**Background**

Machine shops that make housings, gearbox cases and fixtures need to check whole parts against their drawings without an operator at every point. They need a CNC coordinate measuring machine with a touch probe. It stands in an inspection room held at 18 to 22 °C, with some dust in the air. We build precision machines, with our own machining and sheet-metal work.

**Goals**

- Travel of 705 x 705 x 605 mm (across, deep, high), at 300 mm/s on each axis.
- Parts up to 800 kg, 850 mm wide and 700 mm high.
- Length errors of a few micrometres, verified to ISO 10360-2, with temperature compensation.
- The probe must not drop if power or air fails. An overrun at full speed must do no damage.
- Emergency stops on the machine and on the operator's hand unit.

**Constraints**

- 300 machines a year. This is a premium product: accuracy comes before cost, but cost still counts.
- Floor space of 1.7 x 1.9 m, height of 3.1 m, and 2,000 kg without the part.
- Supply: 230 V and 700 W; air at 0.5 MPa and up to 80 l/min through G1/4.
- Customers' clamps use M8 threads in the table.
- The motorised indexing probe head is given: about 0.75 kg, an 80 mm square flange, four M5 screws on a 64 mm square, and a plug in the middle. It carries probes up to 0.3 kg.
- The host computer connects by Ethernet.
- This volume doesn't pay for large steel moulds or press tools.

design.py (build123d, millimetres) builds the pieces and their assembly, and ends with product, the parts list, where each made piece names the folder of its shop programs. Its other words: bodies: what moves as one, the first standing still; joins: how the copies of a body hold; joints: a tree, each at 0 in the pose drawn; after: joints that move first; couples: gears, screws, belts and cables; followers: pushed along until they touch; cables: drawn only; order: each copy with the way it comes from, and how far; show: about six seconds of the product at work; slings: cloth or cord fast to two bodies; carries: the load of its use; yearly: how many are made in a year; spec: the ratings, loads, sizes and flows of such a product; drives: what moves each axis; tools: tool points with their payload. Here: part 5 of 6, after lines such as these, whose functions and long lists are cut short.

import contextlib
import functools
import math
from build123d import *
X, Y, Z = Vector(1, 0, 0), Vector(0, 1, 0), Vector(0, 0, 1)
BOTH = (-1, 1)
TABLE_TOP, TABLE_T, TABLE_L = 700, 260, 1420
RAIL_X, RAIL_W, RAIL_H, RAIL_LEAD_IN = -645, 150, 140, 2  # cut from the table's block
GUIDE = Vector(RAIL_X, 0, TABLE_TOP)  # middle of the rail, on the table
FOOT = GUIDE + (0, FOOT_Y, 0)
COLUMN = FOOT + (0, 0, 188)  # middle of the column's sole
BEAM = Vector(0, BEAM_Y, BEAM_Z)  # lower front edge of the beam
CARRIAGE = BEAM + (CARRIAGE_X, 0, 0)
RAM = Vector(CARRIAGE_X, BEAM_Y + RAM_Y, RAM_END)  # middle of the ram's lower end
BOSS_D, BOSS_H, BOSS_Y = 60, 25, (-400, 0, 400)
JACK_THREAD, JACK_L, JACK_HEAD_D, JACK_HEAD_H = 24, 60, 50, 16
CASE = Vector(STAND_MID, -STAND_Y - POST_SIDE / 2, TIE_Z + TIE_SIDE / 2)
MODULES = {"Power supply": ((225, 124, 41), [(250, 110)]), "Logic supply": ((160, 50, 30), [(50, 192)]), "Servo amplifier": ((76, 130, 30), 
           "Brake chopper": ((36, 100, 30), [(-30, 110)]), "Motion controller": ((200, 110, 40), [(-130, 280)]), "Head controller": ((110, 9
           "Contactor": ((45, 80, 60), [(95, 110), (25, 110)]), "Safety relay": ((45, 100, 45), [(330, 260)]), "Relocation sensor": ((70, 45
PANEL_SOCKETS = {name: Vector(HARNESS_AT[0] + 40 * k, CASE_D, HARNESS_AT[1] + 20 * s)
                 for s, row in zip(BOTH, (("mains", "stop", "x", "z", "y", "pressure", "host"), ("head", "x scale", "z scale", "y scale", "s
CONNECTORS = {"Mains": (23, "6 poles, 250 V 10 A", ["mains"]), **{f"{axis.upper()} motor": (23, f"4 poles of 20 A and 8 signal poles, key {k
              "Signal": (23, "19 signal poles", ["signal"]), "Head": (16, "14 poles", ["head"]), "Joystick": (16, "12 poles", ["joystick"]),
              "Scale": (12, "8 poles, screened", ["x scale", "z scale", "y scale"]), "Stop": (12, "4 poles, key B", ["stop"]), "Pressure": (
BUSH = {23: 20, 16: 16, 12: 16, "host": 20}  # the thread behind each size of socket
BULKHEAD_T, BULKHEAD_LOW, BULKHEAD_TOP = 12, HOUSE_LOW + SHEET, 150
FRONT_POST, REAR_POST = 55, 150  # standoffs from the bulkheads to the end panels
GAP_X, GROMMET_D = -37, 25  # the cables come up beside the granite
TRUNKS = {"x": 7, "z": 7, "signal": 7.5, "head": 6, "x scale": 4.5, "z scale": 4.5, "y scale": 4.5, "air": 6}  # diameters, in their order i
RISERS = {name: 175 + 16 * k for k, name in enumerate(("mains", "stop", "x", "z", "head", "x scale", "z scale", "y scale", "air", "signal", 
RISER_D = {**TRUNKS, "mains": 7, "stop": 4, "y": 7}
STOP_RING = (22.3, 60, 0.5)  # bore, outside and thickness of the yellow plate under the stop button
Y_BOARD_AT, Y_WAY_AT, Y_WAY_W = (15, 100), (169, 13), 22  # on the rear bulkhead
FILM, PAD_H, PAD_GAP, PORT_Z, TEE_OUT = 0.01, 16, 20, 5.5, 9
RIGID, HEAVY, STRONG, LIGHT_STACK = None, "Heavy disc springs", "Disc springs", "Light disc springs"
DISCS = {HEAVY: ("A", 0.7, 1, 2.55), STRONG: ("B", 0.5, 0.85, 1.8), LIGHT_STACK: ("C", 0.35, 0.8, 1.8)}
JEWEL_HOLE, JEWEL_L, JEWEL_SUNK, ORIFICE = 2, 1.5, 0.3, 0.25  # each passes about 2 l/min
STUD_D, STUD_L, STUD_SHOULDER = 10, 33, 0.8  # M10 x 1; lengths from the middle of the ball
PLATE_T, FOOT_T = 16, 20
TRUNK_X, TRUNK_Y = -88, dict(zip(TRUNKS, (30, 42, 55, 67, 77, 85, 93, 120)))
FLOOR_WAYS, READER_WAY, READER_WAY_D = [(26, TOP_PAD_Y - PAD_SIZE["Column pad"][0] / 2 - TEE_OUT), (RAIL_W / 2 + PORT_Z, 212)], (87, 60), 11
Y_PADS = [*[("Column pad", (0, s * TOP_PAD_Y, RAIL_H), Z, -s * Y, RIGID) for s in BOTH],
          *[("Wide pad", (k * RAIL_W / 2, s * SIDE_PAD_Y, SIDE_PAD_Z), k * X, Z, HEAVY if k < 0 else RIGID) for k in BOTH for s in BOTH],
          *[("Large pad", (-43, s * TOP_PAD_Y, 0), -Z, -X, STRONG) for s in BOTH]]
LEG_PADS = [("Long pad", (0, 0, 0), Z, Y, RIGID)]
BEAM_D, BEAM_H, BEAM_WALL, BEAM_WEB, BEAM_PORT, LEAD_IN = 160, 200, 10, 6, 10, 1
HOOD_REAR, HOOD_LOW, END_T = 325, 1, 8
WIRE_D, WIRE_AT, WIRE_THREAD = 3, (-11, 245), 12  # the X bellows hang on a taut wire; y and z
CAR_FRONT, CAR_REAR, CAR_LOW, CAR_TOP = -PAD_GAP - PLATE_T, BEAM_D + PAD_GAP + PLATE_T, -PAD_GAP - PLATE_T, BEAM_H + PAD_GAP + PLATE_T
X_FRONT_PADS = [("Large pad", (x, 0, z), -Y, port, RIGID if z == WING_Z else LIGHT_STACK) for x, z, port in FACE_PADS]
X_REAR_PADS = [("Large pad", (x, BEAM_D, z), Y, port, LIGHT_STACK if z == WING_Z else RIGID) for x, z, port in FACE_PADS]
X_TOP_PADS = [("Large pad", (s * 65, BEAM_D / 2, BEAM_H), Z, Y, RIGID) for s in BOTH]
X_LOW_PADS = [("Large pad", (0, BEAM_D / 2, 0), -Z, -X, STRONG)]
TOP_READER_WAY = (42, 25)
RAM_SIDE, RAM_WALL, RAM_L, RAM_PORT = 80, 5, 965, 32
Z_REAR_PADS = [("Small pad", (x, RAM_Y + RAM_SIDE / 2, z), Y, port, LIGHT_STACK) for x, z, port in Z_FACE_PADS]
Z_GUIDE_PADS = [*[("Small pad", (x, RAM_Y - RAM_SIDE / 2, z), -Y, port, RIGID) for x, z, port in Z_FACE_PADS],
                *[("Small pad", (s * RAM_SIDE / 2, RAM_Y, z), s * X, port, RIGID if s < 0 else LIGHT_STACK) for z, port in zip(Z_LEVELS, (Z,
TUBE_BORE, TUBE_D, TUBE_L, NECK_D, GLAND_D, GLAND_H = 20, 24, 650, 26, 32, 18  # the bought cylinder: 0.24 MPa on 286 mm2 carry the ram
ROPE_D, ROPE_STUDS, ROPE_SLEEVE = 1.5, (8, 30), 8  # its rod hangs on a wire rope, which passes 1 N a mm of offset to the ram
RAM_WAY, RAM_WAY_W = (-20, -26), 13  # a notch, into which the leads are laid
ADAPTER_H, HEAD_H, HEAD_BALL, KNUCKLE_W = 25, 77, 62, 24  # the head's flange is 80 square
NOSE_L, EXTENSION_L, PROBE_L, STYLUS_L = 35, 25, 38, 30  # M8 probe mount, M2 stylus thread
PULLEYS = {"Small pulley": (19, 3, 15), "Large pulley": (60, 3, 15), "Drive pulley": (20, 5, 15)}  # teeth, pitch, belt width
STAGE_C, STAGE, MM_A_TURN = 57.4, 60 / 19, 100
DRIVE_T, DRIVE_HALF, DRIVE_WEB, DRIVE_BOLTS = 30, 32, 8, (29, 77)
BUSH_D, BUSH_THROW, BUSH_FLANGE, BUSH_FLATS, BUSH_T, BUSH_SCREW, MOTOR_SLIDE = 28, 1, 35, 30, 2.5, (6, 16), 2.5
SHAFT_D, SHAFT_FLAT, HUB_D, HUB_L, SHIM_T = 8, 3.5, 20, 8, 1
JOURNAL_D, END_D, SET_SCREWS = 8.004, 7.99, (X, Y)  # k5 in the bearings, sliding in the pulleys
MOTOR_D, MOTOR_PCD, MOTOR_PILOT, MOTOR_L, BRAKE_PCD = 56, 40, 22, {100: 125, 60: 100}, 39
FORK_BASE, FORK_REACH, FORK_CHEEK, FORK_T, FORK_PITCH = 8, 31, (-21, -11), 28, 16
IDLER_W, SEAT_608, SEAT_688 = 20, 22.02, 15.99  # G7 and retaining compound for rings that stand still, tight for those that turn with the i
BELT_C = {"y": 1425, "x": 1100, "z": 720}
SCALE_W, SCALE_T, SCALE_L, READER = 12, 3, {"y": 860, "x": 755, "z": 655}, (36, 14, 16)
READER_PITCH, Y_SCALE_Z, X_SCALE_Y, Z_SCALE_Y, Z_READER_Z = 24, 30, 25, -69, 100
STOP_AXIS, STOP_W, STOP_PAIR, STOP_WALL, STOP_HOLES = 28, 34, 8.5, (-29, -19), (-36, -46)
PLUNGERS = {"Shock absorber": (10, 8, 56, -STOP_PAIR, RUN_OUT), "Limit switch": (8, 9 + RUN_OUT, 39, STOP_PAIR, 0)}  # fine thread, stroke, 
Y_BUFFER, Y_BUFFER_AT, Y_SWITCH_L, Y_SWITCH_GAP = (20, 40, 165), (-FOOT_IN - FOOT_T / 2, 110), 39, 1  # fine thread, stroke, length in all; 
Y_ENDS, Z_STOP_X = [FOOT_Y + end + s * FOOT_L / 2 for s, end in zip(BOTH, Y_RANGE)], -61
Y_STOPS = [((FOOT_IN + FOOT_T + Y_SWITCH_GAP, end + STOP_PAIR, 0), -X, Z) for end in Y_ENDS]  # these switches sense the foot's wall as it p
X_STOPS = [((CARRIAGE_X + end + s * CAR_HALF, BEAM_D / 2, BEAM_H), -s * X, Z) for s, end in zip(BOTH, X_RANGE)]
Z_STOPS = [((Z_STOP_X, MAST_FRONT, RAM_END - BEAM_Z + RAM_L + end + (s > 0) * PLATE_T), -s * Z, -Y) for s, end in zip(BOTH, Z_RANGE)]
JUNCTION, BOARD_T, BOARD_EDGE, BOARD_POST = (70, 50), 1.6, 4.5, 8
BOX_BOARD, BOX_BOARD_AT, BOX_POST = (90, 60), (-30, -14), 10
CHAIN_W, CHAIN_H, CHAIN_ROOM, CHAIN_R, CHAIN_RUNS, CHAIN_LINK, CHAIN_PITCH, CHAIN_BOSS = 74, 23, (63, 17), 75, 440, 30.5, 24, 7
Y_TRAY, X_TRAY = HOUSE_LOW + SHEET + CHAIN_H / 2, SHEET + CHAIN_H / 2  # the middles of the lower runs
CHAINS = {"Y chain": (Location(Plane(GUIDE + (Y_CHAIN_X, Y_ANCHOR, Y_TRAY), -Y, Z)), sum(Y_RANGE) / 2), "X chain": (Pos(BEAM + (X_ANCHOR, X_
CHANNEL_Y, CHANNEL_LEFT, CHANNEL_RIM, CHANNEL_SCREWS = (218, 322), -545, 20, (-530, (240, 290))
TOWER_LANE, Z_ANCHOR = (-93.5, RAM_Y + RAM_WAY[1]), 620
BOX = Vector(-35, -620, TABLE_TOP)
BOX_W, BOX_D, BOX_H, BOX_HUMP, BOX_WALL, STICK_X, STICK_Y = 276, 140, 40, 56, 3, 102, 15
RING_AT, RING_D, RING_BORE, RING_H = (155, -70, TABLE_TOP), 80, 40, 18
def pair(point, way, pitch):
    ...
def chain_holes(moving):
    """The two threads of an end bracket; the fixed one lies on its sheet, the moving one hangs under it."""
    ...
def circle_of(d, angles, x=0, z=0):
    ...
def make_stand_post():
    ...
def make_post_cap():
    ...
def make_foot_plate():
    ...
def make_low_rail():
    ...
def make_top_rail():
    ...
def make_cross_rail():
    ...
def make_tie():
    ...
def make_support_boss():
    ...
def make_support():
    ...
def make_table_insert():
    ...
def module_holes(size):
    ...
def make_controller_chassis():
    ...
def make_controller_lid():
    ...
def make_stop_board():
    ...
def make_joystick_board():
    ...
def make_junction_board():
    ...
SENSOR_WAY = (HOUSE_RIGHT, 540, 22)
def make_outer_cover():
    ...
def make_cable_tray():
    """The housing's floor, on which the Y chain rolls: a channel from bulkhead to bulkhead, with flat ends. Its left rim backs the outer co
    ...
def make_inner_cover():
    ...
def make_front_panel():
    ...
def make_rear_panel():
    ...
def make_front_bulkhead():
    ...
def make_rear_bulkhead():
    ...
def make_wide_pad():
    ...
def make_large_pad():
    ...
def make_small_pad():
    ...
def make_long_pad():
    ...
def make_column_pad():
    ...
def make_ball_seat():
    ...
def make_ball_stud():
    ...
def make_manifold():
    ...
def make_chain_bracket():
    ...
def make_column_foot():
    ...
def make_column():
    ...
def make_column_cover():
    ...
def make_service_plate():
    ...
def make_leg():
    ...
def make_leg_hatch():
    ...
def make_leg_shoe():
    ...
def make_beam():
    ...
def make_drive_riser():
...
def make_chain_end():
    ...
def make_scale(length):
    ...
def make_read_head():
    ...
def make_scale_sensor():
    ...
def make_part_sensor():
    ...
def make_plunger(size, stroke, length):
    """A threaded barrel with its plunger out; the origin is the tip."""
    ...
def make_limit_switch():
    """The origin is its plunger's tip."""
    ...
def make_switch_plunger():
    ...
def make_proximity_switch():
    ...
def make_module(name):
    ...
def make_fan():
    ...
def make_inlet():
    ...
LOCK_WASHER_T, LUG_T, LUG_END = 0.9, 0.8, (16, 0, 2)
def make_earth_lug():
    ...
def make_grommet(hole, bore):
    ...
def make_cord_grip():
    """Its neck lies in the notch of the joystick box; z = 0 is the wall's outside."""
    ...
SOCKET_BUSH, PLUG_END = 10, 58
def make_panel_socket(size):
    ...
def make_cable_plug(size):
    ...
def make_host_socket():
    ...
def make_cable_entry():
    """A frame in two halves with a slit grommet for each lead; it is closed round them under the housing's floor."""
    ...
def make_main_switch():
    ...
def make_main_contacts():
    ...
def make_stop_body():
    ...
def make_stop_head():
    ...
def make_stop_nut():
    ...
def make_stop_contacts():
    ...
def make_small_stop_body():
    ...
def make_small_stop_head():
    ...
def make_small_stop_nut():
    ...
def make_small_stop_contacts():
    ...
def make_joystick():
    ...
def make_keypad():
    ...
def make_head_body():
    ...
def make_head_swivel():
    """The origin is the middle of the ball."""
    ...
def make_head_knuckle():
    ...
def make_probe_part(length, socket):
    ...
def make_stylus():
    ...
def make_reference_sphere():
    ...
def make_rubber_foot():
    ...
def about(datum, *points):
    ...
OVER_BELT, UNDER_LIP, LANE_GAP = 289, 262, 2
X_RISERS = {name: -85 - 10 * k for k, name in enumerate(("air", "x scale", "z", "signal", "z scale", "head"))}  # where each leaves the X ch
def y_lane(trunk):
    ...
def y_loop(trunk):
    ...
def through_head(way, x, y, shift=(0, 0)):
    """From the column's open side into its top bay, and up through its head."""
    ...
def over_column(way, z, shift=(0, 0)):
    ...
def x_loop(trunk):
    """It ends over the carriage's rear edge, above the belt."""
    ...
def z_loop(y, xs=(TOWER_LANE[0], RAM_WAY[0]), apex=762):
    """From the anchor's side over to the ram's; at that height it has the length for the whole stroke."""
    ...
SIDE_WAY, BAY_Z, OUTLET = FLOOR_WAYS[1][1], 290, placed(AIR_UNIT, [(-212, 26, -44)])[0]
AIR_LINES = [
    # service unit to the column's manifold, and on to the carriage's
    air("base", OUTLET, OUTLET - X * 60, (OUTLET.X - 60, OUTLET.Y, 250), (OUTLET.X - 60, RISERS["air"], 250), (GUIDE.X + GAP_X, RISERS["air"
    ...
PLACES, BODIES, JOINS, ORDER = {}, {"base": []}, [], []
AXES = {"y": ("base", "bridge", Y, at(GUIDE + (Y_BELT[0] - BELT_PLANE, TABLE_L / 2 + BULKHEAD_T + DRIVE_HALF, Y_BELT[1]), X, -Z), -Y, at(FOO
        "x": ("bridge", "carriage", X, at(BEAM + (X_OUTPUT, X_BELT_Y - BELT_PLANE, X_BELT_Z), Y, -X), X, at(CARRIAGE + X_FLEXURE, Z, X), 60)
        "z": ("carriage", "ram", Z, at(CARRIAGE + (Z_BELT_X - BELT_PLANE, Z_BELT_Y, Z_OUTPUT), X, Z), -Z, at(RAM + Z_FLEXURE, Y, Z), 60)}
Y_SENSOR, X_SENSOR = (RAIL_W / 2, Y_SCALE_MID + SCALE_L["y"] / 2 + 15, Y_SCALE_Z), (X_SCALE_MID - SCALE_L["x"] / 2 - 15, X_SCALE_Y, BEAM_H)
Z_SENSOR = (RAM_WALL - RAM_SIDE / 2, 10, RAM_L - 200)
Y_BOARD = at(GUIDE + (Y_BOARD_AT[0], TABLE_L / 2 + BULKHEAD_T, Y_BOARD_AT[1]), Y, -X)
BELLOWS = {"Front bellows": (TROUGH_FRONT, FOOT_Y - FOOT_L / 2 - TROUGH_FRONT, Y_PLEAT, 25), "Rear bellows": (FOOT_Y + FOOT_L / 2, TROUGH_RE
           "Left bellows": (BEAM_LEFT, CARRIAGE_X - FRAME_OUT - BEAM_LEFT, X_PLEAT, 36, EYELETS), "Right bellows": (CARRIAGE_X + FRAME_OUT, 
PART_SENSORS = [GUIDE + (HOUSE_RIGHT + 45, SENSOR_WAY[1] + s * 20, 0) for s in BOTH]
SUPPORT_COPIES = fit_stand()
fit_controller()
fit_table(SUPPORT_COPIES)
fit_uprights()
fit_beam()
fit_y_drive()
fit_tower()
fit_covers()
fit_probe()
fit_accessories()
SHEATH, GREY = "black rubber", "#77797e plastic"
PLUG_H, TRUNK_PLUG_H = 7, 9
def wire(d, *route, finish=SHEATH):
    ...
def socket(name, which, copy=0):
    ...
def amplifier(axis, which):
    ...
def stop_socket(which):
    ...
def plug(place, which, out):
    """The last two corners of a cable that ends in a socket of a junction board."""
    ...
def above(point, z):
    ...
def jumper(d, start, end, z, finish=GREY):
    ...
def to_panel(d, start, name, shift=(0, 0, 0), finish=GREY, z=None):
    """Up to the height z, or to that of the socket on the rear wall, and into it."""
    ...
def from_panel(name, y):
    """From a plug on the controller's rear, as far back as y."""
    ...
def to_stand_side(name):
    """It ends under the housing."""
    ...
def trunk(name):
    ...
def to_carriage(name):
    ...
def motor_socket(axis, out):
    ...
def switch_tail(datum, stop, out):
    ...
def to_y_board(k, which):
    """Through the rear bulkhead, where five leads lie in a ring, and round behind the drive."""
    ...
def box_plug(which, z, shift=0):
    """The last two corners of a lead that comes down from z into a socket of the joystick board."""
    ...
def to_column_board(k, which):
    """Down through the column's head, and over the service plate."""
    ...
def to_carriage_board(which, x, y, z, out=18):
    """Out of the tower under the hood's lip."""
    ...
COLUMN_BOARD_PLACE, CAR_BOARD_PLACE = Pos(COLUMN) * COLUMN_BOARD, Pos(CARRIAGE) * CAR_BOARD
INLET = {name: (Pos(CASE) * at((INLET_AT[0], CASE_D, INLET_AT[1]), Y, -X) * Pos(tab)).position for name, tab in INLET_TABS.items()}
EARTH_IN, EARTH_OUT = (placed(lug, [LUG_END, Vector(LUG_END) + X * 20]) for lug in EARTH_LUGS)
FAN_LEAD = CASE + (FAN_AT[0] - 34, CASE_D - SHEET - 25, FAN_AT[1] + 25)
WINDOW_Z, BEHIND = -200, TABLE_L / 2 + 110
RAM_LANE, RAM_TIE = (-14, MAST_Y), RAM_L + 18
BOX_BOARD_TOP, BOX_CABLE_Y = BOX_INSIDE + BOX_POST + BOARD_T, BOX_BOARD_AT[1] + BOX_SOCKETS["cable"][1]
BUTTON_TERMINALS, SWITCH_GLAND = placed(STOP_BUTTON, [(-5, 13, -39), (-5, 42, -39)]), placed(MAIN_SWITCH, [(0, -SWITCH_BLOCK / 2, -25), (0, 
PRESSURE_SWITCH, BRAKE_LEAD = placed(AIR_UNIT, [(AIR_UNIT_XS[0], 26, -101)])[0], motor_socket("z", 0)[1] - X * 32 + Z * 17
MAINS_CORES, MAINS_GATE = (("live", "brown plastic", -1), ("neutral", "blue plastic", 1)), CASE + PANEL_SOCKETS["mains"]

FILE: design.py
CONTROLLER_WIRES = [
    # mains: from the fused inlet out to the main switch, and back to the two supplies
    *[wire(2.5, "base", INLET[core], INLET[core] - Y * (33 + 3 * s), above(INLET[core] - Y * (33 + 3 * s), 180), above(MAINS_GATE + (4 * s, -36 - 3 * s, 0), 180),
           *about(MAINS_GATE, (4 * s, -36 - 3 * s, 4), (4 * s, -SOCKET_BUSH, 4)), finish=colour) for core, colour, s in MAINS_CORES],
    *[to_panel(2.5, socket("Power supply", core), "mains", (4 * s, 0, -4), colour, 170 + 2 * s) for core, colour, s in MAINS_CORES],
    wire(2.5, "base", INLET["earth"], INLET["earth"] - Y * 15, EARTH_IN[1] - Y * 38, *EARTH_IN[::-1], finish="green plastic"),
    wire(2.5, "base", *EARTH_OUT, EARTH_OUT[1] - Y * 60, above(socket("Power supply", "earth"), 100), socket("Power supply", "earth"), finish="green plastic"),
    jumper(6, socket("Power supply", "logic"), socket("Logic supply", "mains"), 122, SHEATH),
    # drive rail: two contactors in series, then amplifiers and chopper
    jumper(7, socket("Power supply", "contactor"), socket("Contactor", "supply"), 100), jumper(7, socket("Contactor", "z"), socket("Contactor", "supply", 1), 92),
    *[jumper(5, socket("Contactor", axis, 1), amplifier(axis, "supply"), 162 - 6 * k) for k, axis in enumerate(AXES)], jumper(5, socket("Contactor", "chopper", 1), socket("Brake chopper", "rail"), 86),
    # logic rail
    *[wire(1.6, "base", *about(X * s, FAN_LEAD, FAN_LEAD - Y * 18, above(socket("Logic supply", "fan"), FAN_LEAD.Z - CASE.Z), socket("Logic supply", "fan")), finish=colour)
      for s, colour in zip((-2.5, 2.5), ("red plastic", "black plastic"))],
    jumper(4, socket("Logic supply", "motion"), socket("Motion controller", "supply"), 62), jumper(4, socket("Logic supply", "head"), socket("Head controller", "supply"), 58),
    jumper(4, socket("Logic supply", "stop board"), stop_socket("supply"), 52),
    *[jumper(4, socket("Motion controller", axis), amplifier(axis, "command"), 68 + 5 * k) for k, axis in enumerate(AXES)],
    jumper(4, socket("Motion controller", "head"), socket("Head controller", "motion"), 72), jumper(4, socket("Relocation sensor", "motion"), socket("Motion controller", "relocation"), 62),
    # stop circuit
    jumper(7, stop_socket("relay"), socket("Safety relay", "stop board"), 78), *[jumper(4, stop_socket(f"contactor {k + 1}"), socket("Contactor", "coil", k), 110 + 6 * k) for k in range(2)],
    jumper(3, stop_socket("brake"), amplifier("z", "brake"), 144), jumper(4, stop_socket("motion"), socket("Motion controller", "stop board"), 160),
    to_panel(4, stop_socket("stop 1"), "stop", z=104), to_panel(4, stop_socket("stop 2"), "joystick", (0, 0, 3), z=138), to_panel(4, stop_socket("pressure"), "pressure", z=66),
    # to the rear wall
    *[to_panel(7, amplifier(axis, "motor"), axis, z=z) for axis, z in zip(AXES, (98, 90, 82))], to_panel(6, socket("Head controller", "head"), "head", z=152),
    *[to_panel(4.5, socket("Motion controller", name), name) for name in ("x scale", "z scale", "y scale")], to_panel(7.5, socket("Motion controller", "trunk"), "signal"),
    to_panel(4, socket("Motion controller", "joystick"), "joystick", (0, 0, -3)), to_panel(5, socket("Motion controller", "host"), "host", z=110),
]

MACHINE_WIRES = [
    # motors, each with its encoder; the Z cable also feeds the brake
    wire(RISER_D["y"], *to_stand_side("y"), *about(GUIDE, (GAP_X, RISERS["y"], WINDOW_Z), (GAP_X, BEHIND, WINDOW_Z)), Vector(GUIDE.X + GAP_X, BEHIND, motor_socket("y", 30)[0].Z), *motor_socket("y", 30)),
    wire(TRUNKS["x"], *trunk("x"), *through_head("x", TRUNK_X, TRUNK_Y["x"]), over_column("x", 218), *about(BEAM, (SCREEN_X + 12, 172, 218), (SCREEN_X + 24, 110, 218)), *motor_socket("x", 137)),
    wire(TRUNKS["z"], *to_carriage("z"), *about(CARRIAGE, (X_RISERS["z"], 160, OVER_BELT), (RAM_LANE[0], 80, OVER_BELT), (RAM_LANE[0], 30, OVER_BELT), (RAM_LANE[0], -6, UNDER_LIP), (*RAM_LANE, UNDER_LIP), (*RAM_LANE, 990)),
         *motor_socket("z", 45)),
    wire(3, "carriage", *about(motor_socket("z", 0)[1], (-7, 0, 0), (-7, 0, -14), (-32, 0, -14)), BRAKE_LEAD),
    # probe head
    wire(TRUNKS["head"], *to_carriage("head"), *about(CARRIAGE, (X_RISERS["head"], 130, OVER_BELT), (TOWER_LANE[0], 70, OVER_BELT), (TOWER_LANE[0], 40, OVER_BELT), (TOWER_LANE[0], -2, UNDER_LIP + 4), (*TOWER_LANE, UNDER_LIP + 4)),
         *z_loop(TOWER_LANE[1]), "ram", *about(RAM, (*RAM_WAY, RAM_TIE), (*RAM_WAY, 200), (0, 0, 60), (0, 0, -ADAPTER_H))),
    # read heads: each has its own screened cable all the way
    wire(TRUNKS["y scale"], *trunk("y scale"), *about(FOOT, (TRUNK_X, TRUNK_Y["y scale"], BAY_Z - 30), (*READER_WAY, BAY_Z - 30), (*READER_WAY, Y_SCALE_Z), (READER_WAY[0], READER[0] / 2, Y_SCALE_Z))),
    wire(TRUNKS["x scale"], *to_carriage("x scale"), *about(CARRIAGE, (X_RISERS["x scale"], 172, OVER_BELT), (52, 85, OVER_BELT), (*TOP_READER_WAY, OVER_BELT), (*TOP_READER_WAY, BEAM_H + 12), (READER[0] / 2, X_SCALE_Y, BEAM_H + 12))),
    wire(TRUNKS["z scale"], *to_carriage("z scale"), *about(CARRIAGE, (X_RISERS["z scale"], 140, OVER_BELT), (-84, 75, OVER_BELT), (-84, 40, OVER_BELT), (-84, 0, UNDER_LIP - 4), (-84, -74.5, UNDER_LIP - 4), (-52, -74.5, UNDER_LIP - 4),
                                                              (-52, Z_SCALE_Y, 160), (-52, Z_SCALE_Y, Z_READER_Z + READER[0] / 2))),
    # signal trunk: controller, base board, column board, carriage board
    wire(TRUNKS["signal"], *to_stand_side("signal"), *about(GUIDE, (GAP_X, RISERS["signal"], WINDOW_Z + 30), (GAP_X, BEHIND - 22, WINDOW_Z + 30), (Y_BOARD_AT[0] + 4, BEHIND - 22, WINDOW_Z + 30)), *plug(Y_BOARD, "trunk in", 58)),

    wire(TRUNKS["signal"], "base", *plug(Y_BOARD, "trunk out", 100)[::-1],
         *about(GUIDE, (Y_BOARD_AT[0], BEHIND + 20, WINDOW_Z), (-80, BEHIND + 20, WINDOW_Z), (-80, 660, WINDOW_Z), (y_lane("signal"), 540, Y_TRAY + 22), (y_lane("signal"), 200, Y_TRAY + 22), (y_lane("signal"), 145, Y_TRAY)),
         *y_loop("signal"), *about(COLUMN, (TRUNK_X, TRUNK_Y["signal"], 40), (-112, TRUNK_Y["signal"], 100), (-116, -16, 180)), *plug(COLUMN_BOARD_PLACE, "trunk in", 26)),
    wire(TRUNKS["signal"], "bridge", *plug(COLUMN_BOARD_PLACE, "trunk out", 25)[::-1], *about(COLUMN, (-115.6, -24, 296), (-99, 18, 380), (-86, 18, 440)), *through_head("signal", -86, 18), *x_loop("signal"),
         *about(CARRIAGE, (X_RISERS["signal"], 150, OVER_BELT), (-59, 80, OVER_BELT)), *plug(CAR_BOARD_PLACE, "trunk in", OVER_BELT - CAR_TOP - BOARD_POST - BOARD_T - TRUNK_PLUG_H)),
    # on the base: Y limits, scale temperature, workpiece temperatures
    wire(3, "base", *switch_tail(GUIDE, Y_STOPS[0], 20), *about(GUIDE, (175, Y_ENDS[0] + 60, 2), (175, Y_ENDS[1] + 35, 2)), *to_y_board(0, "limit 1")),
    wire(3, "base", *switch_tail(GUIDE, Y_STOPS[1], 12), *to_y_board(1, "limit 2")),
    wire(2, "base", GUIDE + Y_SENSOR + (1.5, 10, 0), GUIDE + (RAIL_W / 2 + 1.5, TABLE_L / 2 - 15, Y_SCALE_Z), *to_y_board(2, "temperature")),
    *[wire(3, "base", *about(p, (-11, 0, 7), (-20, 0, 7)), *about(GUIDE + SENSOR_WAY, (12, 2 * s, 0), (-15 + 2 * s, 2 * s, 0), (-10, 60, 4 * s - 7)), *to_y_board(4 - k, f"port {k + 1}")) for k, (s, p) in enumerate(zip(BOTH, PART_SENSORS))],
    # on the bridge: X limits, scale temperature
    wire(3, "bridge", *switch_tail(BEAM, X_STOPS[0], 18), *about(BEAM, (-497, 218, 228), (-629, 218, 228)), *to_column_board(0, "limit 1")),
    wire(3, "bridge", *switch_tail(BEAM, X_STOPS[1], 33), *about(BEAM, (537, 170, 228), (537, 170, 95), (537, 312, 60), (537, 312, 3), (CHANNEL_LEFT + 100, 312, 3), (CHANNEL_LEFT + 40, 312, 36), (-625, 312, 36)), *to_column_board(1, "limit 2")),
    wire(2, "bridge", *about(BEAM + X_SENSOR, (-10, 0, 1.5), (-125, 0, 1.5)), *about(BEAM, (-505, 212, BEAM_H + 1.5), (-600, 212, BEAM_H + 1.5)), *to_column_board(2, "temperature")),
    # on the carriage: Z limits, ram temperature
    wire(3, "carriage", *switch_tail(CARRIAGE, Z_STOPS[0], 11), *to_carriage_board("limit 1", -90, -86, UNDER_LIP - 4, 14)),
    wire(3, "carriage", *switch_tail(CARRIAGE, Z_STOPS[1], 32), *about(CARRIAGE, (-80, -82, 997), (-80, -66, 320)), *to_carriage_board("limit 2", -80, -66, UNDER_LIP + 4)),
    wire(2, "ram", *about(RAM + Z_SENSOR, (1.5, 0, 10), (1.5, 0, 40)), *about(RAM, (RAM_WAY[0], RAM_WAY[1] + 4.2, RAM_L - 60), (RAM_WAY[0], RAM_WAY[1] + 4.2, RAM_TIE)),
         "carriage", *z_loop(TOWER_LANE[1] + 4.2)[::-1], CARRIAGE + (TOWER_LANE[0], TOWER_LANE[1] + 4.2, 320), *to_carriage_board("temperature", TOWER_LANE[0] + 5, TOWER_LANE[1] + 4.2, UNDER_LIP + 7, 23)),
    # on the housing's front: main switch and stop button; then the pressure switch
    wire(RISER_D["mains"], *to_stand_side("mains"), *about(GUIDE, *[(GAP_X, y, WINDOW_Z) for y in (RISERS["mains"], SWITCH_GLAND[1].Y)]), SWITCH_GLAND[1] - Z * 100, *SWITCH_GLAND[::-1]),
    wire(RISER_D["stop"], *to_stand_side("stop"), *about(GUIDE, *[(GAP_X, y, WINDOW_Z + 25) for y in (RISERS["stop"], -740)], (GAP_X, -740, -100)), BUTTON_TERMINALS[1] + (0, -10, -80), *BUTTON_TERMINALS[::-1]),
    wire(4, *from_panel("pressure", 400), Vector(PRESSURE_SWITCH.X, PRESSURE_SWITCH.Y, CASE.Z + PANEL_SOCKETS["pressure"].Z), PRESSURE_SWITCH),
    # joystick box: its cable, both sticks, the keypad's tail and the four tabs of its stop button end on its board
    wire(6, *from_panel("joystick", -150), *about(Vector(BOX.X + 180, 0, 0), (0, -150, 429), (0, -TABLE_L / 2 - 24, 429), (0, -TABLE_L / 2 - 24, TABLE_TOP + 4), (0, BOX.Y - 45, TABLE_TOP + 4)),
         *about(BOX, (180, 0, BOX_CABLE_Z), (100, 0, BOX_CABLE_Z), (35, BOX_CABLE_Y, BOX_BOARD_TOP + 2.5), (BOX_BOARD_AT[0] + BOX_BOARD[0] / 2, BOX_CABLE_Y, BOX_BOARD_TOP + 2.5))),
    *[wire(2, "base", *about(BOX, (s * STICK_X, STICK_Y, BOX_HUMP - 30), (s * STICK_X, STICK_Y, 17), (s * 88, STICK_Y, 17), (s * 74, STICK_Y - 3, 31)), *box_plug(name, 31), finish=GREY) for s, name in zip(BOTH, ("left stick", "right stick"))],
    wire(0.5, "base", *about(BOX, (*KEYPAD_AT, BOX_H), (*KEYPAD_AT, 30)), *box_plug("keypad", 30), finish=GREY),
    *[wire(1.2, "base", *about(BOX + BOX_STOP_AT, (x, y, 8), (lane, y - 3, 8), (lane, -16, 8), (lane, -16, 28 + 1.5 * k)), *box_plug("stop", 28 + 1.5 * k, pin), finish=GREY)
      for k, (x, y, lane, pin) in enumerate(((-4.4, -6.9, -4.4, 4), (-3, 6.7, -1, 2), (3, 6.7, 1, -2), (4.4, -6.9, 4.4, -4)))],
]
CABLES = AIR_LINES + CONTROLLER_WIRES + MACHINE_WIRES


def copies(name, piece):
    return [place * piece for place in PLACES[name]]


if __name__ == "__main__":
    assembly = Compound(children=[
        *copies("Stand post", make_stand_post()),  # Stand post
        *copies("Post cap", make_post_cap()),  # Post cap
        *copies("Foot plate", make_foot_plate()),  # Foot plate
        *copies("Low rail", make_low_rail()),  # Low rail
        *copies("Top rail", make_top_rail()),  # Top rail
        *copies("Support boss", make_support_boss()),  # Support boss
        *copies("Cross rail", make_cross_rail()),  # Cross rail
        *copies("Tie", make_tie()),  # Tie
        *copies("Foot nut", make_nut(20)),  # Foot nut
        *copies("Levelling foot", make_levelling_foot()),  # Levelling foot
        *copies("Support nut", make_nut(24)),  # Support nut
        *copies("Support", make_support()),  # Support
        *copies("Air unit", make_air_unit()),  # Air unit
        *copies("Cap screw M5x10", make_cap_screw(5, 10)),  # Cap screw M5x10
        *copies("Standoff M5x45", make_standoff(5, 45)),  # Standoff M5x45
        *copies("Controller chassis", make_controller_chassis()),  # Controller chassis
        *copies("Clinch nut M4", make_clinch_nut(4)),  # Clinch nut M4
        *copies("Power supply", make_module("Power supply")),  # Power supply
        *copies("Logic supply", make_module("Logic supply")),  # Logic supply
        *copies("Servo amplifier", make_module("Servo amplifier")),  # Servo amplifier
        *copies("Brake chopper", make_module("Brake chopper")),  # Brake chopper
        *copies("Motion controller", make_module("Motion controller")),  # Motion controller
        *copies("Head controller", make_module("Head controller")),  # Head controller
        *copies("Contactor", make_module("Contactor")),  # Contactor
        *copies("Safety relay", make_module("Safety relay")),  # Safety relay
        *copies("Relocation sensor", make_module("Relocation sensor")),  # Relocation sensor
        *copies("Standoff M4x190", make_standoff(4, 190, False)),  # Standoff M4x190
        *copies("Button screw M4x6", make_button_screw(4, 6)),  # Button screw M4x6
        *copies("Standoff M3x8", make_standoff(3, 8)),  # Standoff M3x8
        *copies("Stop board", make_stop_board()),  # Stop board
        *copies("Button screw M3x6", make_button_screw(3, 6)),  # Button screw M3x6
        *copies("Nut M3", make_nut(3)),  # Nut M3
        *copies("Fan", make_fan()),  # Fan
        *copies("Button screw M4x12", make_button_screw(4, 12)),  # Button screw M4x12
        *copies("Lock washer", make_ring(4.1, 7.6, LOCK_WASHER_T)),  # Lock washer
        *copies("Earth lug", make_earth_lug()),  # Earth lug
        *copies("Nut M4", make_nut(4)),  # Nut M4
        *copies("Mains inlet", make_inlet()),  # Mains inlet
        *copies("Mains socket", make_panel_socket(CONNECTORS["Mains"][0])),  # Mains socket
        *copies("X motor socket", make_panel_socket(CONNECTORS["X motor"][0])),  # X motor socket
        *copies("Y motor socket", make_panel_socket(CONNECTORS["Y motor"][0])),  # Y motor socket
        *copies("Z motor socket", make_panel_socket(CONNECTORS["Z motor"][0])),  # Z motor socket
        *copies("Signal socket", make_panel_socket(CONNECTORS["Signal"][0])),  # Signal socket
        *copies("Head socket", make_panel_socket(CONNECTORS["Head"][0])),  # Head socket
        *copies("Joystick socket", make_panel_socket(CONNECTORS["Joystick"][0])),  # Joystick socket
        *copies("Scale socket", make_panel_socket(CONNECTORS["Scale"][0])),  # Scale socket
        *copies("Stop socket", make_panel_socket(CONNECTORS["Stop"][0])),  # Stop socket
        *copies("Pressure socket", make_panel_socket(CONNECTORS["Pressure"][0])),  # Pressure socket
        *copies("Host socket", make_host_socket()),  # Host socket
        *copies("Panel nut M16", make_panel_nut(16)),  # Panel nut M16
        *copies("Panel nut M20", make_panel_nut(20)),  # Panel nut M20
        *copies("Controller lid", make_controller_lid()),  # Controller lid
        *copies("Button screw M4x8", make_button_screw(4, 8)),  # Button screw M4x8
        *copies("Button screw M5x10", make_button_screw(5, 10)),  # Button screw M5x10
        *copies("Mains plug", make_cable_plug(CONNECTORS["Mains"][0])),  # Mains plug
        *copies("X motor plug", make_cable_plug(CONNECTORS["X motor"][0])),  # X motor plug
        *copies("Y motor plug", make_cable_plug(CONNECTORS["Y motor"][0])),  # Y motor plug
        *copies("Z motor plug", make_cable_plug(CONNECTORS["Z motor"][0])),  # Z motor plug
        *copies("Signal plug", make_cable_plug(CONNECTORS["Signal"][0])),  # Signal plug
        *copies("Head plug", make_cable_plug(CONNECTORS["Head"][0])),  # Head plug
        *copies("Joystick plug", make_cable_plug(CONNECTORS["Joystick"][0])),  # Joystick plug
        *copies("Scale plug", make_cable_plug(CONNECTORS["Scale"][0])),  # Scale plug
        *copies("Stop plug", make_cable_plug(CONNECTORS["Stop"][0])),  # Stop plug
        *copies("Pressure plug", make_cable_plug(CONNECTORS["Pressure"][0])),  # Pressure plug
        *copies("Granite table", make_granite_table()),  # Granite table
        *copies("Table insert", make_table_insert()),  # Table insert
        *copies("Rail scale", make_scale(SCALE_L["y"])),  # Rail scale
        *copies("Long scale", make_scale(SCALE_L["x"])),  # Long scale
        *copies("Scale sensor", make_scale_sensor()),  # Scale sensor
        *copies("Column foot", make_column_foot()),  # Column foot
        *copies("Dowel", make_dowel()),  # Dowel
        *copies("Ball stud", make_ball_stud()),  # Ball stud
        *copies("Stud nut", make_nut(10)),  # Stud nut
        *copies("Column pad", make_column_pad()),  # Column pad
        *copies("Long pad", make_long_pad()),  # Long pad
        *copies("Orifice", make_ring(ORIFICE, JEWEL_HOLE - 0.04, JEWEL_L)),  # Orifice
        *copies("Air elbow", make_air_elbow()),  # Air elbow
        *copies("Ball seat", make_ball_seat()),  # Ball seat
        *copies("Air tee", make_air_tee()),  # Air tee
        *copies("Column", make_column()),  # Column
        *copies("Cap screw M10x45", make_cap_screw(10, 45)),  # Cap screw M10x45
        *copies("Wide pad", make_wide_pad()),  # Wide pad
        *copies("Heavy disc springs", make_disc_springs(HEAVY)),  # Heavy disc springs
        *copies("Large pad", make_large_pad()),  # Large pad
        *copies("Disc springs", make_disc_springs("Disc springs")),  # Disc springs
        *copies("Read head", make_read_head()),  # Read head
        *copies("Cap screw M3x30", make_cap_screw(3, 30)),  # Cap screw M3x30
        *copies("Belt flexure", make_belt_flexure()),  # Belt flexure
        *copies("Cap screw M4x16", make_cap_screw(4, 16)),  # Cap screw M4x16
        *copies("Chain bracket", make_chain_bracket()),  # Chain bracket
        *copies("Service plate", make_service_plate()),  # Service plate
        *copies("Clinch nut M3", make_clinch_nut(3)),  # Clinch nut M3
        *copies("Standoff M5x60", make_standoff(5, 60)),  # Standoff M5x60
        *copies("Standoff M5x20", make_standoff(5, 20)),  # Standoff M5x20
        *copies("Junction board", make_junction_board()),  # Junction board
        *copies("Manifold", make_manifold()),  # Manifold
        *copies("Cap screw M3x20", make_cap_screw(3, 20)),  # Cap screw M3x20
        *copies("Feed fitting", make_air_fitting(6)),  # Feed fitting
        *copies("Air plug", make_air_plug()),  # Air plug
        *copies("Air fitting", make_air_fitting(4)),  # Air fitting
        *copies("Leg", make_leg()),  # Leg
        *copies("Leg shoe", make_leg_shoe()),  # Leg shoe
        *copies("Cap screw M8x20", make_cap_screw(8, 20)),  # Cap screw M8x20
        *copies("Leg hatch", make_leg_hatch()),  # Leg hatch
        *copies("Beam", make_beam()),  # Beam
        *copies("Front plate", make_front_plate()),  # Front plate
        *copies("Light disc springs", make_disc_springs("Light disc springs")),  # Light disc springs
        *copies("Small pad", make_small_pad()),  # Small pad
        *copies("Ram guide", make_ram_guide()),  # Ram guide
        *copies("Cap screw M3x25", make_cap_screw(3, 25)),  # Cap screw M3x25
        *copies("Cap screw M6x30", make_cap_screw(6, 30)),  # Cap screw M6x30
        *copies("Bottom plate", make_bottom_plate()),  # Bottom plate
        *copies("Top plate", make_top_plate()),  # Top plate
        *copies("Rear plate", make_rear_plate()),  # Rear plate
        *copies("Cable arm", make_cable_arm()),  # Cable arm
        *copies("Bellows frame", make_bellows_frame()),  # Bellows frame
        *copies("Carriage pan", make_carriage_pan()),  # Carriage pan
        *copies("Cap screw M10x30", make_cap_screw(10, 30)),  # Cap screw M10x30
        *copies("Cap screw M8x25", make_cap_screw(8, 25)),  # Cap screw M8x25
        *copies("Left end plate", make_left_end_plate()),  # Left end plate
        *copies("Cap screw M6x20", make_cap_screw(6, 20)),  # Cap screw M6x20
        *copies("Right end plate", make_right_end_plate()),  # Right end plate
        *copies("Stop block", make_stop_block()),  # Stop block
        *copies("Cap screw M5x16", make_cap_screw(5, 16)),  # Cap screw M5x16
        *copies("Shock absorber", make_plunger(*PLUNGERS["Shock absorber"][:3])),  # Shock absorber
        *copies("Limit switch", make_limit_switch()),  # Limit switch
        *copies("Switch plunger", make_switch_plunger()),  # Switch plunger
        *copies("Switch nut", make_nut(8)),  # Switch nut
        *copies("Drive riser", make_drive_riser()),  # Drive riser
        *copies("Drive plate", make_drive_plate()),  # Drive plate
        *copies("Eccentric bush", make_eccentric_bush()),  # Eccentric bush
        *copies("Bush screw", make_set_screw(*BUSH_SCREW)),  # Bush screw
        *copies("Shaft spacer", make_ring(8.1, 12, DRIVE_T - 2 * BEARING_W)),  # Shaft spacer
        *copies("Bearing 608 outer", make_ring(13.1, 22, 7)),  # Bearing 608 outer
        *copies("Bearing 608 inner", make_ring(8, 12.5, 7)),  # Bearing 608 inner
        *copies("Drive shaft", make_drive_shaft()),  # Drive shaft
        *copies("Shaft shim", make_ring(8.1, 12, SHIM_T)),  # Shaft shim
        *copies("Drive pulley", make_pulley("Drive pulley")),  # Drive pulley
        *copies("Set screw", make_set_screw(4, 6)),  # Set screw
        *copies("Large pulley", make_pulley("Large pulley")),  # Large pulley
        *copies("Small pulley", make_pulley("Small pulley")),  # Small pulley
        *copies("Motor 60 W case", make_motor_case(60)),  # Motor 60 W case
        *copies("Motor 60 W shaft", make_motor_shaft(60)),  # Motor 60 W shaft
        *copies("Stage belt", make_belt("Large pulley", "Small pulley", STAGE_C)),  # Stage belt
        *copies("Cap screw M6x75", make_cap_screw(6, 75)),  # Cap screw M6x75
        *copies("Nut M5", make_nut(5)),  # Nut M5
        *copies("Idler fork", make_idler_fork()),  # Idler fork
        *copies("Idler", make_idler()),  # Idler
        *copies("Idler spacer", make_ring(8.1, 10.5, IDLER_W - 10)),  # Idler spacer
        *copies("Bearing 688 outer", make_ring(11.1, 16, 5)),  # Bearing 688 outer
        *copies("Bearing 688 inner", make_ring(8, 10.6, 5)),  # Bearing 688 inner
        *copies("Idler shim", make_ring(8.1, 10.5, 0.5)),  # Idler shim
        *copies("Idler axle", make_idler_axle()),  # Idler axle
        *copies("E-clip", make_e_clip()),  # E-clip
        *copies("X belt", make_belt("Drive pulley", "Drive pulley", BELT_C["x"])),  # X belt
        *copies("Belt jaw", make_belt_jaw()),  # Belt jaw
        *copies("Drive guard", make_drive_guard()),  # Drive guard
        *copies("Standoff M4x20", make_standoff(4, 20)),  # Standoff M4x20
        *copies("Idler guard", make_idler_guard()),  # Idler guard
        *copies("Drive screen", make_drive_screen()),  # Drive screen
        *copies("Cable grommet", make_grommet(GROMMET_D, 9)),  # Cable grommet
        *copies("Chain channel", make_chain_channel()),  # Chain channel
        *copies("X chain", make_cable_chain("X chain")),  # X chain
        *copies("Chain end", make_chain_end()),  # Chain end
        *copies("Proximity switch", make_proximity_switch()),  # Proximity switch
        *copies("Front bulkhead", make_front_bulkhead()),  # Front bulkhead
        *copies("Cap screw M8x30", make_cap_screw(8, 30)),  # Cap screw M8x30
        *copies("Rear bulkhead", make_rear_bulkhead()),  # Rear bulkhead
        *copies("Bridge buffer", make_plunger(*Y_BUFFER)),  # Bridge buffer
        *copies("Buffer nut", make_nut(20)),  # Buffer nut
        *copies("Cable tray", make_cable_tray()),  # Cable tray
        *copies("Cable entry", make_cable_entry()),  # Cable entry
        *copies("Button screw M5x12", make_button_screw(5, 12)),  # Button screw M5x12
        *copies("Motor 100 W case", make_motor_case(100)),  # Motor 100 W case
        *copies("Motor 100 W shaft", make_motor_shaft(100)),  # Motor 100 W shaft
        *copies("Cap screw M5x25", make_cap_screw(5, 25)),  # Cap screw M5x25
        *copies("Y belt", make_belt("Drive pulley", "Drive pulley", BELT_C["y"])),  # Y belt
        *copies("Y chain", make_cable_chain("Y chain")),  # Y chain
        *copies("Tower base", make_tower_base()),  # Tower base
        *copies("Left mast", make_left_mast()),  # Left mast
        *copies("Right mast", make_right_mast()),  # Right mast
        *copies("Cap screw M5x35", make_cap_screw(5, 35)),  # Cap screw M5x35
        *copies("Balance regulator", make_regulator()),  # Balance regulator
        *copies("Loop anchor", make_loop_anchor()),  # Loop anchor
        *copies("Ram", make_ram()),  # Ram
        *copies("Short scale", make_scale(SCALE_L["z"])),  # Short scale
        *copies("Ram cap", make_ram_cap()),  # Ram cap
        *copies("Balance cylinder", make_balance_cylinder()),  # Balance cylinder
        *copies("Balance rod", make_balance_rod()),  # Balance rod
        *copies("Balance rope", make_balance_rope()),  # Balance rope
        *copies("Cap screw M5x30", make_cap_screw(5, 30)),  # Cap screw M5x30
        *copies("Rod hanger", make_rod_hanger()),  # Rod hanger
        *copies("Brake body", make_brake_body()),  # Brake body
        *copies("Brake rotor", make_brake_rotor()),  # Brake rotor
        *copies("Z belt", make_belt("Drive pulley", "Drive pulley", BELT_C["z"])),  # Z belt
        *copies("Outer cover", make_outer_cover()),  # Outer cover
        *copies("Inner cover", make_inner_cover()),  # Inner cover
        *copies("Standoff M5x55", make_standoff(5, 55)),  # Standoff M5x55
        *copies("Front panel", make_front_panel()),  # Front panel
        *copies("Stop ring", make_ring(*STOP_RING)),  # Stop ring
        *copies("Stop body", make_stop_body()),  # Stop body
        *copies("Stop head", make_stop_head()),  # Stop head
        *copies("Stop nut", make_stop_nut()),  # Stop nut
        *copies("Stop contacts", make_stop_contacts()),  # Stop contacts
        *copies("Main switch", make_main_switch()),  # Main switch
        *copies("Main contacts", make_main_contacts()),  # Main contacts
        *copies("Standoff M5x150", make_standoff(5, 150)),  # Standoff M5x150
        *copies("Rear panel", make_rear_panel()),  # Rear panel
        *copies("Front bellows", make_bellows(*BELLOWS["Front bellows"][1:])),  # Front bellows
        *copies("Rear bellows", make_bellows(*BELLOWS["Rear bellows"][1:])),  # Rear bellows
        *copies("Column cover", make_column_cover()),  # Column cover
        *copies("Left bellows", make_bellows(*BELLOWS["Left bellows"][1:])),  # Left bellows
        *copies("Right bellows", make_bellows(*BELLOWS["Right bellows"][1:])),  # Right bellows
        *copies("Bellows wire", make_bellows_wire()),  # Bellows wire
        *copies("Tower back", make_tower_back()),  # Tower back
        *copies("Beam hood", make_beam_hood()),  # Beam hood
        *copies("Left cap", make_left_cap()),  # Left cap
        *copies("Right cap", make_right_cap()),  # Right cap
        *copies("Tower lid", make_tower_lid()),  # Tower lid
        *copies("Carriage cover", make_carriage_cover()),  # Carriage cover
        *copies("Button screw M4x10", make_button_screw(4, 10)),  # Button screw M4x10
        *copies("Tower shell", make_tower_shell()),  # Tower shell
        *copies("Head adapter", make_head_adapter()),  # Head adapter
        *copies("Head body", make_head_body()),  # Head body
        *copies("Head swivel", make_head_swivel()),  # Head swivel
        *copies("Head knuckle", make_head_knuckle()),  # Head knuckle
        *copies("Cap screw M5x45", make_cap_screw(5, 45)),  # Cap screw M5x45
        *copies("Probe extension", make_probe_part(EXTENSION_L, 8)),  # Probe extension
        *copies("Touch probe", make_probe_part(PROBE_L, 2)),  # Touch probe
        *copies("Stylus", make_stylus()),  # Stylus
        *copies("Sphere post", make_sphere_post()),  # Sphere post
        *copies("Master column", make_master_column()),  # Master column
        *copies("Reference sphere", make_reference_sphere()),  # Reference sphere
        *copies("Setting ring", make_ring(RING_BORE, RING_D, RING_H)),  # Setting ring
        *copies("Part sensor", make_part_sensor()),  # Part sensor
        *copies("Joystick shell", make_joystick_shell()),  # Joystick shell
        *copies("Joystick", make_joystick()),  # Joystick
        *copies("Panel nut M22", make_panel_nut(22)),  # Panel nut M22
        *copies("Small stop body", make_small_stop_body()),  # Small stop body
        *copies("Small stop head", make_small_stop_head()),  # Small stop head
        *copies("Small stop nut", make_small_stop_nut()),  # Small stop nut
        *copies("Small stop contacts", make_small_stop_contacts()),  # Small stop contacts
        *copies("Keypad", make_keypad()),  # Keypad
        *copies("Cord grip", make_cord_grip()),  # Cord grip
        *copies("Joystick base", make_joystick_base()),  # Joystick base
        *copies("Joystick weight", make_joystick_weight()),  # Joystick weight
        *copies("Standoff M3x10", make_standoff(3, BOX_POST, False)),  # Standoff M3x10
        *copies("Joystick board", make_joystick_board()),  # Joystick board
        *copies("Button screw M3x8", make_button_screw(3, 8)),  # Button screw M3x8
        *copies("Rubber foot", make_rubber_foot()),  # Rubber foot
    ])


def made(material, finish, *threads, **more):
    return {"material": material, "finish": finish, **({"threads": list(threads)} if threads else {}), **more}


def bought(name, material, finish, grams, *threads, **more):
    return {"bought": name, "grams": grams, **made(material, finish, *threads, **more)}


def stud_threads(pads, wall=PLATE_T):
    return [thread(False, STUD_D, Vector(point) + normal * PAD_GAP, normal, wall, 1) for _, point, normal, _, _ in pads]


def standoff(size, length, stud=True):
    through = not stud and length < 2 * STANDOFF_HOLE[size]
    low = thread(True, size, (0, 0, 0), -Z, STANDOFF_STUD[size]) if stud else thread(False, size, (0, 0, 0), Z, length if through else STANDOFF_HOLE[size])
    return bought(f"hexagon standoff M{size} x {length}, {'male' if stud else 'female'}-female", "steel", "zinc steel", round(0.0065 * STANDOFF_FLATS[size] ** 2 * length, 1),
                  low, *[thread(False, size, (0, 0, length), -Z, STANDOFF_HOLE[size])] * (not through))


def module(name, title, grams):
    return bought(title, "aluminium", "aluminium", grams, *[thread(False, 4, p, Z, 7) for p in module_holes(MODULES[name][0])])


def motor(watts, part):
    title = f"DC servo motor 24 V {watts} W, 3000 rpm, {watts / 314:.2f} N m, with encoder"
    if part == "shaft":
        return bought(title, "steel", "steel", round(0.4 * MOTOR_L[watts] + 15))
    return bought(title, "steel", "black paint", 350 + 9 * watts, *[thread(False, 4, p, -Z, 10) for p in circle_of(MOTOR_PCD, (45, 135, 225, 315))],
                  *[thread(False, 3, p, Z, 7) for p in circle_of(BRAKE_PCD, (0, 120, 240), z=-MOTOR_L[watts])])


def plunger(sizes, title, grams, pitch=1):
    size, stroke, length = sizes[:3]
    return bought(title, "steel", "nickel", grams, thread(True, size, (0, 0, -stroke), -Z, length - stroke, pitch))


def connector(kind):
    size, insert, _ = CONNECTORS[kind]
    pitch = 0.75 if size == 16 else 1
    return {f"{kind} socket": bought(f"M{size} panel socket, {insert}", "brass", "nickel", round(1.5 * size), thread(True, BUSH[size], (0, 0, 0), -Z, SOCKET_BUSH, 1.5), thread(True, size, (0, 0, 4), Z, 14, pitch)),
            f"{kind} plug": bought(f"M{size} cable plug with strain relief, {insert}", "brass", "nickel", round(size ** 2 / 7), thread(False, size, (0, 0, 8), Z, 10, pitch))}


def stop_button(name, size, head, pitch, bush, ring, grams):
    title = f"emergency stop button {size} mm, {head} mm head, twist release, 2 NC"
    parts = (("body", "black", [thread(True, size, (0, 0, -bush), Z, bush - 0.5, pitch)]), ("head", "red", []), ("nut", "grey", [thread(False, size, (0, 0, -2), -Z, ring, pitch)]), ("contacts", "grey", []))
    return {f"{name} {part}": bought(title, "PA6", f"{colour} plastic", own, *threads) for (part, colour, threads), own in zip(parts, grams)}


def pulley(name, grams):
    teeth, pitch, width = PULLEYS[name]
    return bought(f"timing pulley HTD {pitch}M, {teeth} teeth, {width} mm belt, bore 8", "aluminium 6061", "aluminium", grams, *[thread(False, 4, way * (SHAFT_D / 2) + Z * (HUB_L / 2), way, 6) for way in SET_SCREWS])


BLUE, LIGHT, DARK, BLACK = "#46518c paint", "#d6d7db paint", "#34353b paint", "black anodised aluminium"
STAND_BLUE, OXIDE, BRIGHT = "#2f3f78 paint", "#c9c8cc anodised aluminium", "aluminium"
S235, DC01, AL6061, AL6063, AL5052 = "mild steel S235", "steel DC01", "aluminium 6061-T6", "aluminium 6063-T6", "aluminium 5052-H32"
HEAD_NAME = "motorised indexing probe head, quill mount 80, two servo motors, swivel 360 deg, tilt 105 deg, 720 positions"
CHAIN_NAME = "cable chain 63 x 17 inside, R 75, 22 links, end brackets with M4 inserts"
BRAKE_NAME = "spring-applied brake 0.5 N m, 24 V, bore 6, 46 x 25, flange"
CYLINDER_NAME = "low-friction air cylinder without seals, bore 20, rod 6, stroke 640, pulling, neck M26 x 1.5, port M5"
LIMIT_NAME = "sprung plunger limit switch M8 x 1, stroke 14, 24 V, NC"
SWITCH_NAME = "main switch 22 mm, two-pole, 250 V 16 A, for a padlock, with an all-insulated contact box"

MADE = {
    **{name: made(S235, STAND_BLUE) for name in ("Stand post", "Post cap", "Foot plate", "Low rail", "Top rail", "Cross rail", "Tie")},
    "Support boss": made(S235, STAND_BLUE, thread(False, JACK_THREAD, (0, 0, 0), Z, BOSS_H)),
    "Support": made("steel C45", "blackened steel", thread(True, JACK_THREAD, (0, 0, -JACK_L), Z, JACK_L - JACK_HEAD_H)),
    "Table insert": made("stainless steel 303", "stainless steel", thread(False, 8, (0, 0, 0), -Z, 15)),
    "Controller chassis": made(DC01, "#b9bdcc paint"), "Controller lid": made(DC01, "#b9bdcc paint"),
    **{name: made("FR4", "green") for name in ("Stop board", "Junction board", "Joystick board")},
    **{name: made(DC01, DARK) for name in ("Outer cover", "Inner cover", "Front panel", "Rear panel", "Cable tray")},
    **{name: made(AL6061, BRIGHT) for name in ("Manifold", "Drive riser", "Right end plate", "Tower base", "Left mast", "Right mast", "Rod hanger", "Drive plate", "Eccentric bush", "Idler", "Belt jaw")},

    **{name: made(AL6061, BRIGHT, thread(False, Y_BUFFER[0], (Y_BUFFER_AT[0], -BULKHEAD_T / 2, Y_BUFFER_AT[1]), Y, BULKHEAD_T, 1.5)) for name in ("Front bulkhead", "Rear bulkhead")},
    "Idler fork": made(AL6061, BRIGHT, *[thread(False, 5, p, -X, FORK_BASE) for p in pair((FORK_REACH, 0, 0), Y, FORK_PITCH)]),
    "Stop block": made(AL6061, BRIGHT, *[thread(False, size, (STOP_WALL[1], side, STOP_AXIS), -X, STOP_WALL[1] - STOP_WALL[0], 1) for size, _, _, side, _ in PLUNGERS.values()]),
    **{name: made(AL6061, BLACK) for name in ("Long pad", "Wide pad", "Large pad", "Small pad", "Head adapter")},
    "Ball seat": made("stainless steel 420", "stainless steel"),
    "Ball stud": made("bolt steel 23MnB4", "blackened steel", thread(True, STUD_D, (0, 0, STUD_SHOULDER), Z, STUD_L - STUD_SHOULDER, 1)),
    "Column foot": made(AL6061, BRIGHT, *stud_threads(Y_PADS, FOOT_T)),
    "Column": made("aluminium A356", LIGHT),
    **{name: made("ABS", LIGHT) for name in ("Column cover", "Carriage cover", "Tower shell")},
    **{name: made(AL5052, BRIGHT) for name in ("Service plate", "Bellows frame", "Cable arm", "Chain bracket", "Loop anchor", "Drive guard", "Drive screen", "Idler guard")},
    "Bellows wire": made("stainless steel 304", "stainless steel", thread(True, WIRE_D, (0, 0, 0), Z, WIRE_THREAD), thread(True, WIRE_D, (0, 0, WIRE_L), -Z, WIRE_THREAD)),
    **{name: made(AL5052, LIGHT) for name in ("Leg hatch", "Carriage pan", "Tower lid")},
    "Leg": made(AL6063, LIGHT), "Leg shoe": made(AL6061, LIGHT, *stud_threads(LEG_PADS)),
    "Beam": made(AL6063, OXIDE), "Ram": made(AL6063, OXIDE),
    "Left end plate": made(AL6061, BLUE, thread(False, WIRE_D, (0, *WIRE_AT), X, END_T)), "Beam hood": made(AL5052, BLUE), "Chain channel": made(AL5052, BLUE), "Tower back": made(AL5052, BLUE),
    "Right cap": made("ABS", BLUE), "Left cap": made("ABS", "#33365a paint"),
    "Front plate": made(AL6061, BRIGHT, *stud_threads(X_FRONT_PADS + Z_REAR_PADS)), "Rear plate": made(AL6061, BRIGHT, *stud_threads(X_REAR_PADS)),
    "Top plate": made(AL6061, BRIGHT, *stud_threads(X_TOP_PADS)), "Bottom plate": made(AL6061, BRIGHT, *stud_threads(X_LOW_PADS)),
    "Ram guide": made(AL6061, BRIGHT, *stud_threads(Z_GUIDE_PADS)),
    "Ram cap": made(AL6061, BRIGHT, thread(False, NECK_D, (0, 0, 0), Z, PLATE_T, 1.5)),
    "Drive shaft": made("alloy steel 42CrMo4", "steel"), "Idler axle": made("stainless steel 303", "stainless steel"), "Belt flexure": made("aluminium 7075-T6", BRIGHT),
    **{name: made("stainless steel 303", "stainless steel", thread(True, 8, (0, 0, 0), -Z, 12)) for name in ("Sphere post", "Master column")},
    "Joystick shell": made("ABS", "#e4e4e2 plastic"), "Joystick base": made(DC01, DARK), "Joystick weight": made(S235, "zinc steel"),
    "Column pad": made(AL6061, BLACK),
}

BOUGHT = {
    **{name: {"bought": f"{standard} {name.split()[-1]}"} for kind, standard in (("Cap screw", "ISO4762"), ("Button screw", "ISO7380"), ("Nut", "ISO4035")) for name in PLACES if name.startswith(kind)},
    **{name: {"bought": title} for name, title in (
        ("Stud nut", "ISO4035 M10x1"), ("Switch nut", "ISO4035 M8x1"), ("Foot nut", "ISO4035 M20"), ("Support nut", "ISO4035 M24"), ("Buffer nut", "ISO4035 M20x1.5"), ("Dowel", "ISO2338 8x20"),
        ("Clinch nut M3", "CLINCH M3"), ("Clinch nut M4", "CLINCH M4"), ("E-clip", "DIN6799 7"), ("Rubber foot", "FOOT 10x3"), ("Set screw", "ISO4026 M4x6"), ("Bush screw", "ISO4026 M6x16"),
        *[(f"Bearing {size} {ring}", f"BEARING {size}") for size in (608, 688) for ring in ("inner", "outer")])},
    **{f"Standoff M{size}x{length}": standoff(size, length, length not in (BOX_POST, 190)) for size, length in ((3, 8), (3, BOX_POST), (4, 20), (4, 190), (5, 20), (5, 45), (5, FRONT_POST), (5, 60), (5, REAR_POST))},
    "Granite table": bought("black granite surface plate 1225 x 1420 x 260 with a guide rail 150 x 140, in one piece, lapped, grade 00", "granite", "#2e2f31 stone", 1397500, *[thread(False, *row) for row in GRANITE_THREADS]),
    "Levelling foot": bought("levelling foot M20, base 110, 2000 kg", "steel", "zinc steel", 1100, thread(True, FOOT_STUD[0], (0, 0, FOOT_BASE_H), Z, FOOT_STUD[1] - FOOT_BASE_H)),
    **{name: bought(f"three disc springs DIN 2093 {row} 12.5 x 6.2 x {t} in series, free height {3 * free:.2f}", "spring steel", "blackened steel", round(2.2 * t, 1)) for name, (row, t, free, _) in DISCS.items()},
    "Orifice": bought(f"sapphire orifice {ORIFICE} in a brass setting", "brass", "brass", 0.04),
    "Air tee": bought("miniature push-in branch tee M5, 4 mm tube", "brass", "nickel", 6, thread(True, 5, (0, 0, 0), -Z, 5)),
    "Air elbow": bought("miniature push-in elbow M5, 4 mm tube", "brass", "nickel", 5, thread(True, 5, (0, 0, 0), -Z, 5)),
    "Air fitting": bought("miniature push-in fitting M5, 4 mm tube", "brass", "nickel", 3, thread(True, 5, (0, 0, 0), -Z, 4)),
    "Feed fitting": bought("miniature push-in fitting M5, 6 mm tube", "brass", "nickel", 4, thread(True, 5, (0, 0, 0), -Z, 4)),
    "Air plug": bought("screw plug M5", "brass", "nickel", 2, thread(True, 5, (0, 0, 0), -Z, 4)),
    "Balance cylinder": bought(CYLINDER_NAME, "aluminium", "aluminium", 300, thread(True, NECK_D, (0, 0, 0), -Z, PLATE_T, 1.5), thread(False, 5, CYLINDER_PORT, Y, 10)),
    "Balance rod": bought(CYLINDER_NAME, "stainless steel", "stainless steel", 160, thread(False, 4, (0, 0, 0), -Z, ROPE_STUDS[0] + 2)),
    "Balance rope": bought("stainless wire rope 1.5, 7 x 7, 1.3 kN, with two swaged M4 studs", "stainless steel", "stainless steel", 6,
                           thread(True, 4, (0, 0, 0), -Z, ROPE_STUDS[0]), thread(True, 4, (0, 0, ROPE_TOP), -Z, ROPE_STUDS[1])),
    "Air unit": bought("air service unit G1/4: shut-off valve, filter, 0.3 um mist separator, regulator 0.4 MPa, two-pole pressure switch", "aluminium", "light grey paint", 1100,
                       thread(False, 13.2, AIR_INLET, -X, 11, 1.337)),
    "Balance regulator": bought("precision regulator 0.01 to 0.4 MPa with check valve, 4 mm tube", "aluminium", "light grey paint", 90),
    **{f"Motor {watts} W {part}": motor(watts, part) for watts in MOTOR_L for part in ("case", "shaft")},
    "Brake body": bought(BRAKE_NAME, "steel", "zinc steel", 200), "Brake rotor": bought(BRAKE_NAME, "steel", "black", 15),
    "Small pulley": pulley("Small pulley", 16), "Large pulley": pulley("Large pulley", 115), "Drive pulley": pulley("Drive pulley", 42),
    "Stage belt": bought("timing belt HTD 3M, 15 wide, endless, 240 long", "rubber", "black rubber", 10, flexible=True),
    **{f"{axis.upper()} belt": bought(f"timing belt HTD 5M, 15 wide, steel cords, endless, {2 * c + MM_A_TURN} long", "rubber", "#e8e6dc rubber", round(0.14 * c), flexible=True) for axis, c in BELT_C.items()},
    "Shaft shim": bought("shim ring 8 x 12 x 1", "steel", "steel", 0.5), "Idler shim": bought("shim ring 8 x 10.5 x 0.5", "steel", "steel", 0.2),
    "Idler spacer": bought("bearing spacer 8 x 10.5 x 10", "steel", "steel", 2.8), "Shaft spacer": bought("bearing spacer 8 x 12 x 16", "steel", "steel", 7.7),
    **{name: bought(f"pleated way cover {width} wide, {folds} folds, coated fabric", "fabric", "#141416 fabric", 250, flexible=True) for name, (_, _, (width, _), folds, *_) in BELLOWS.items()},
    **{name: bought(CHAIN_NAME, "PA6-GF30", "black plastic", 420, *[thread(False, 4, p, Z, CHAIN_BOSS) for p in chain_holes(False)]) for name in CHAINS},
    "Chain end": bought(CHAIN_NAME, "PA6-GF30", "black plastic", 35, *[thread(False, 4, p, -Z, CHAIN_BOSS + 1) for p in chain_holes(True)]),
    **{name: bought(f"glass scale {length} long, 0.1 um resolution, with a reference mark", "glass", "#b8a560 glass", round(0.09 * length)) for name, length in zip(("Rail scale", "Long scale", "Short scale"), SCALE_L.values())},
    "Read head": bought("optical read head 5 V, 0.1 um, RS-422 pairs A, B and reference mark, screened cable with a 9 mm plug", "aluminium", "black", 20, *[thread(False, 3, p, Z, 11) for p in pair((0, 0, 0), X, READER_PITCH)]),
    "Scale sensor": bought("temperature sensor, thermistor 10 kOhm, 0.1 K, stick-on", "aluminium", "aluminium", 2),
    "Part sensor": bought("workpiece temperature sensor, thermistor 10 kOhm, 0.1 K, contact type", "stainless steel", "black", 35),
    "Shock absorber": plunger(PLUNGERS["Shock absorber"], "hydraulic shock absorber M10 x 1, stroke 8, 10 J", 20),
    "Bridge buffer": plunger(Y_BUFFER, "adjustable hydraulic shock absorber M20 x 1.5, stroke 40, set to 6 J", 230, 1.5),
    "Limit switch": plunger(PLUNGERS["Limit switch"], LIMIT_NAME, 11), "Switch plunger": bought(LIMIT_NAME, "stainless steel", "steel", 1),
    "Proximity switch": bought("inductive limit switch M8 x 1, range 2 on aluminium, 24 V, PNP, NC", "stainless steel", "nickel", 12, thread(True, 8, (0, 0, 0), -Z, Y_SWITCH_L, 1)),
    "Power supply": module("Power supply", "power supply 230 V to 24 V, 600 W, 25 A, with a fused output", 950),
    "Logic supply": module("Logic supply", "power supply 230 V to 24 V, 100 W, 4.2 A, with fused outputs", 300),
    "Servo amplifier": module("Servo amplifier", "DC servo amplifier 24 V, 8 A, with a set current limit, a braking resistor and a brake output", 280),
    "Brake chopper": module("Brake chopper", "shunt regulator 24 V, clamps at 27 V, 50 W", 150),
    "Safety relay": module("Safety relay", "two-channel safety relay 24 V, force-guided contacts, monitored reset, feedback loop, outputs at once and after 0.5 s", 280),
    "Motion controller": module("Motion controller", "three-axis motion controller 24 V with Ethernet, RS-422 scale counters, RS-485, probe latch and thermistor inputs", 700),
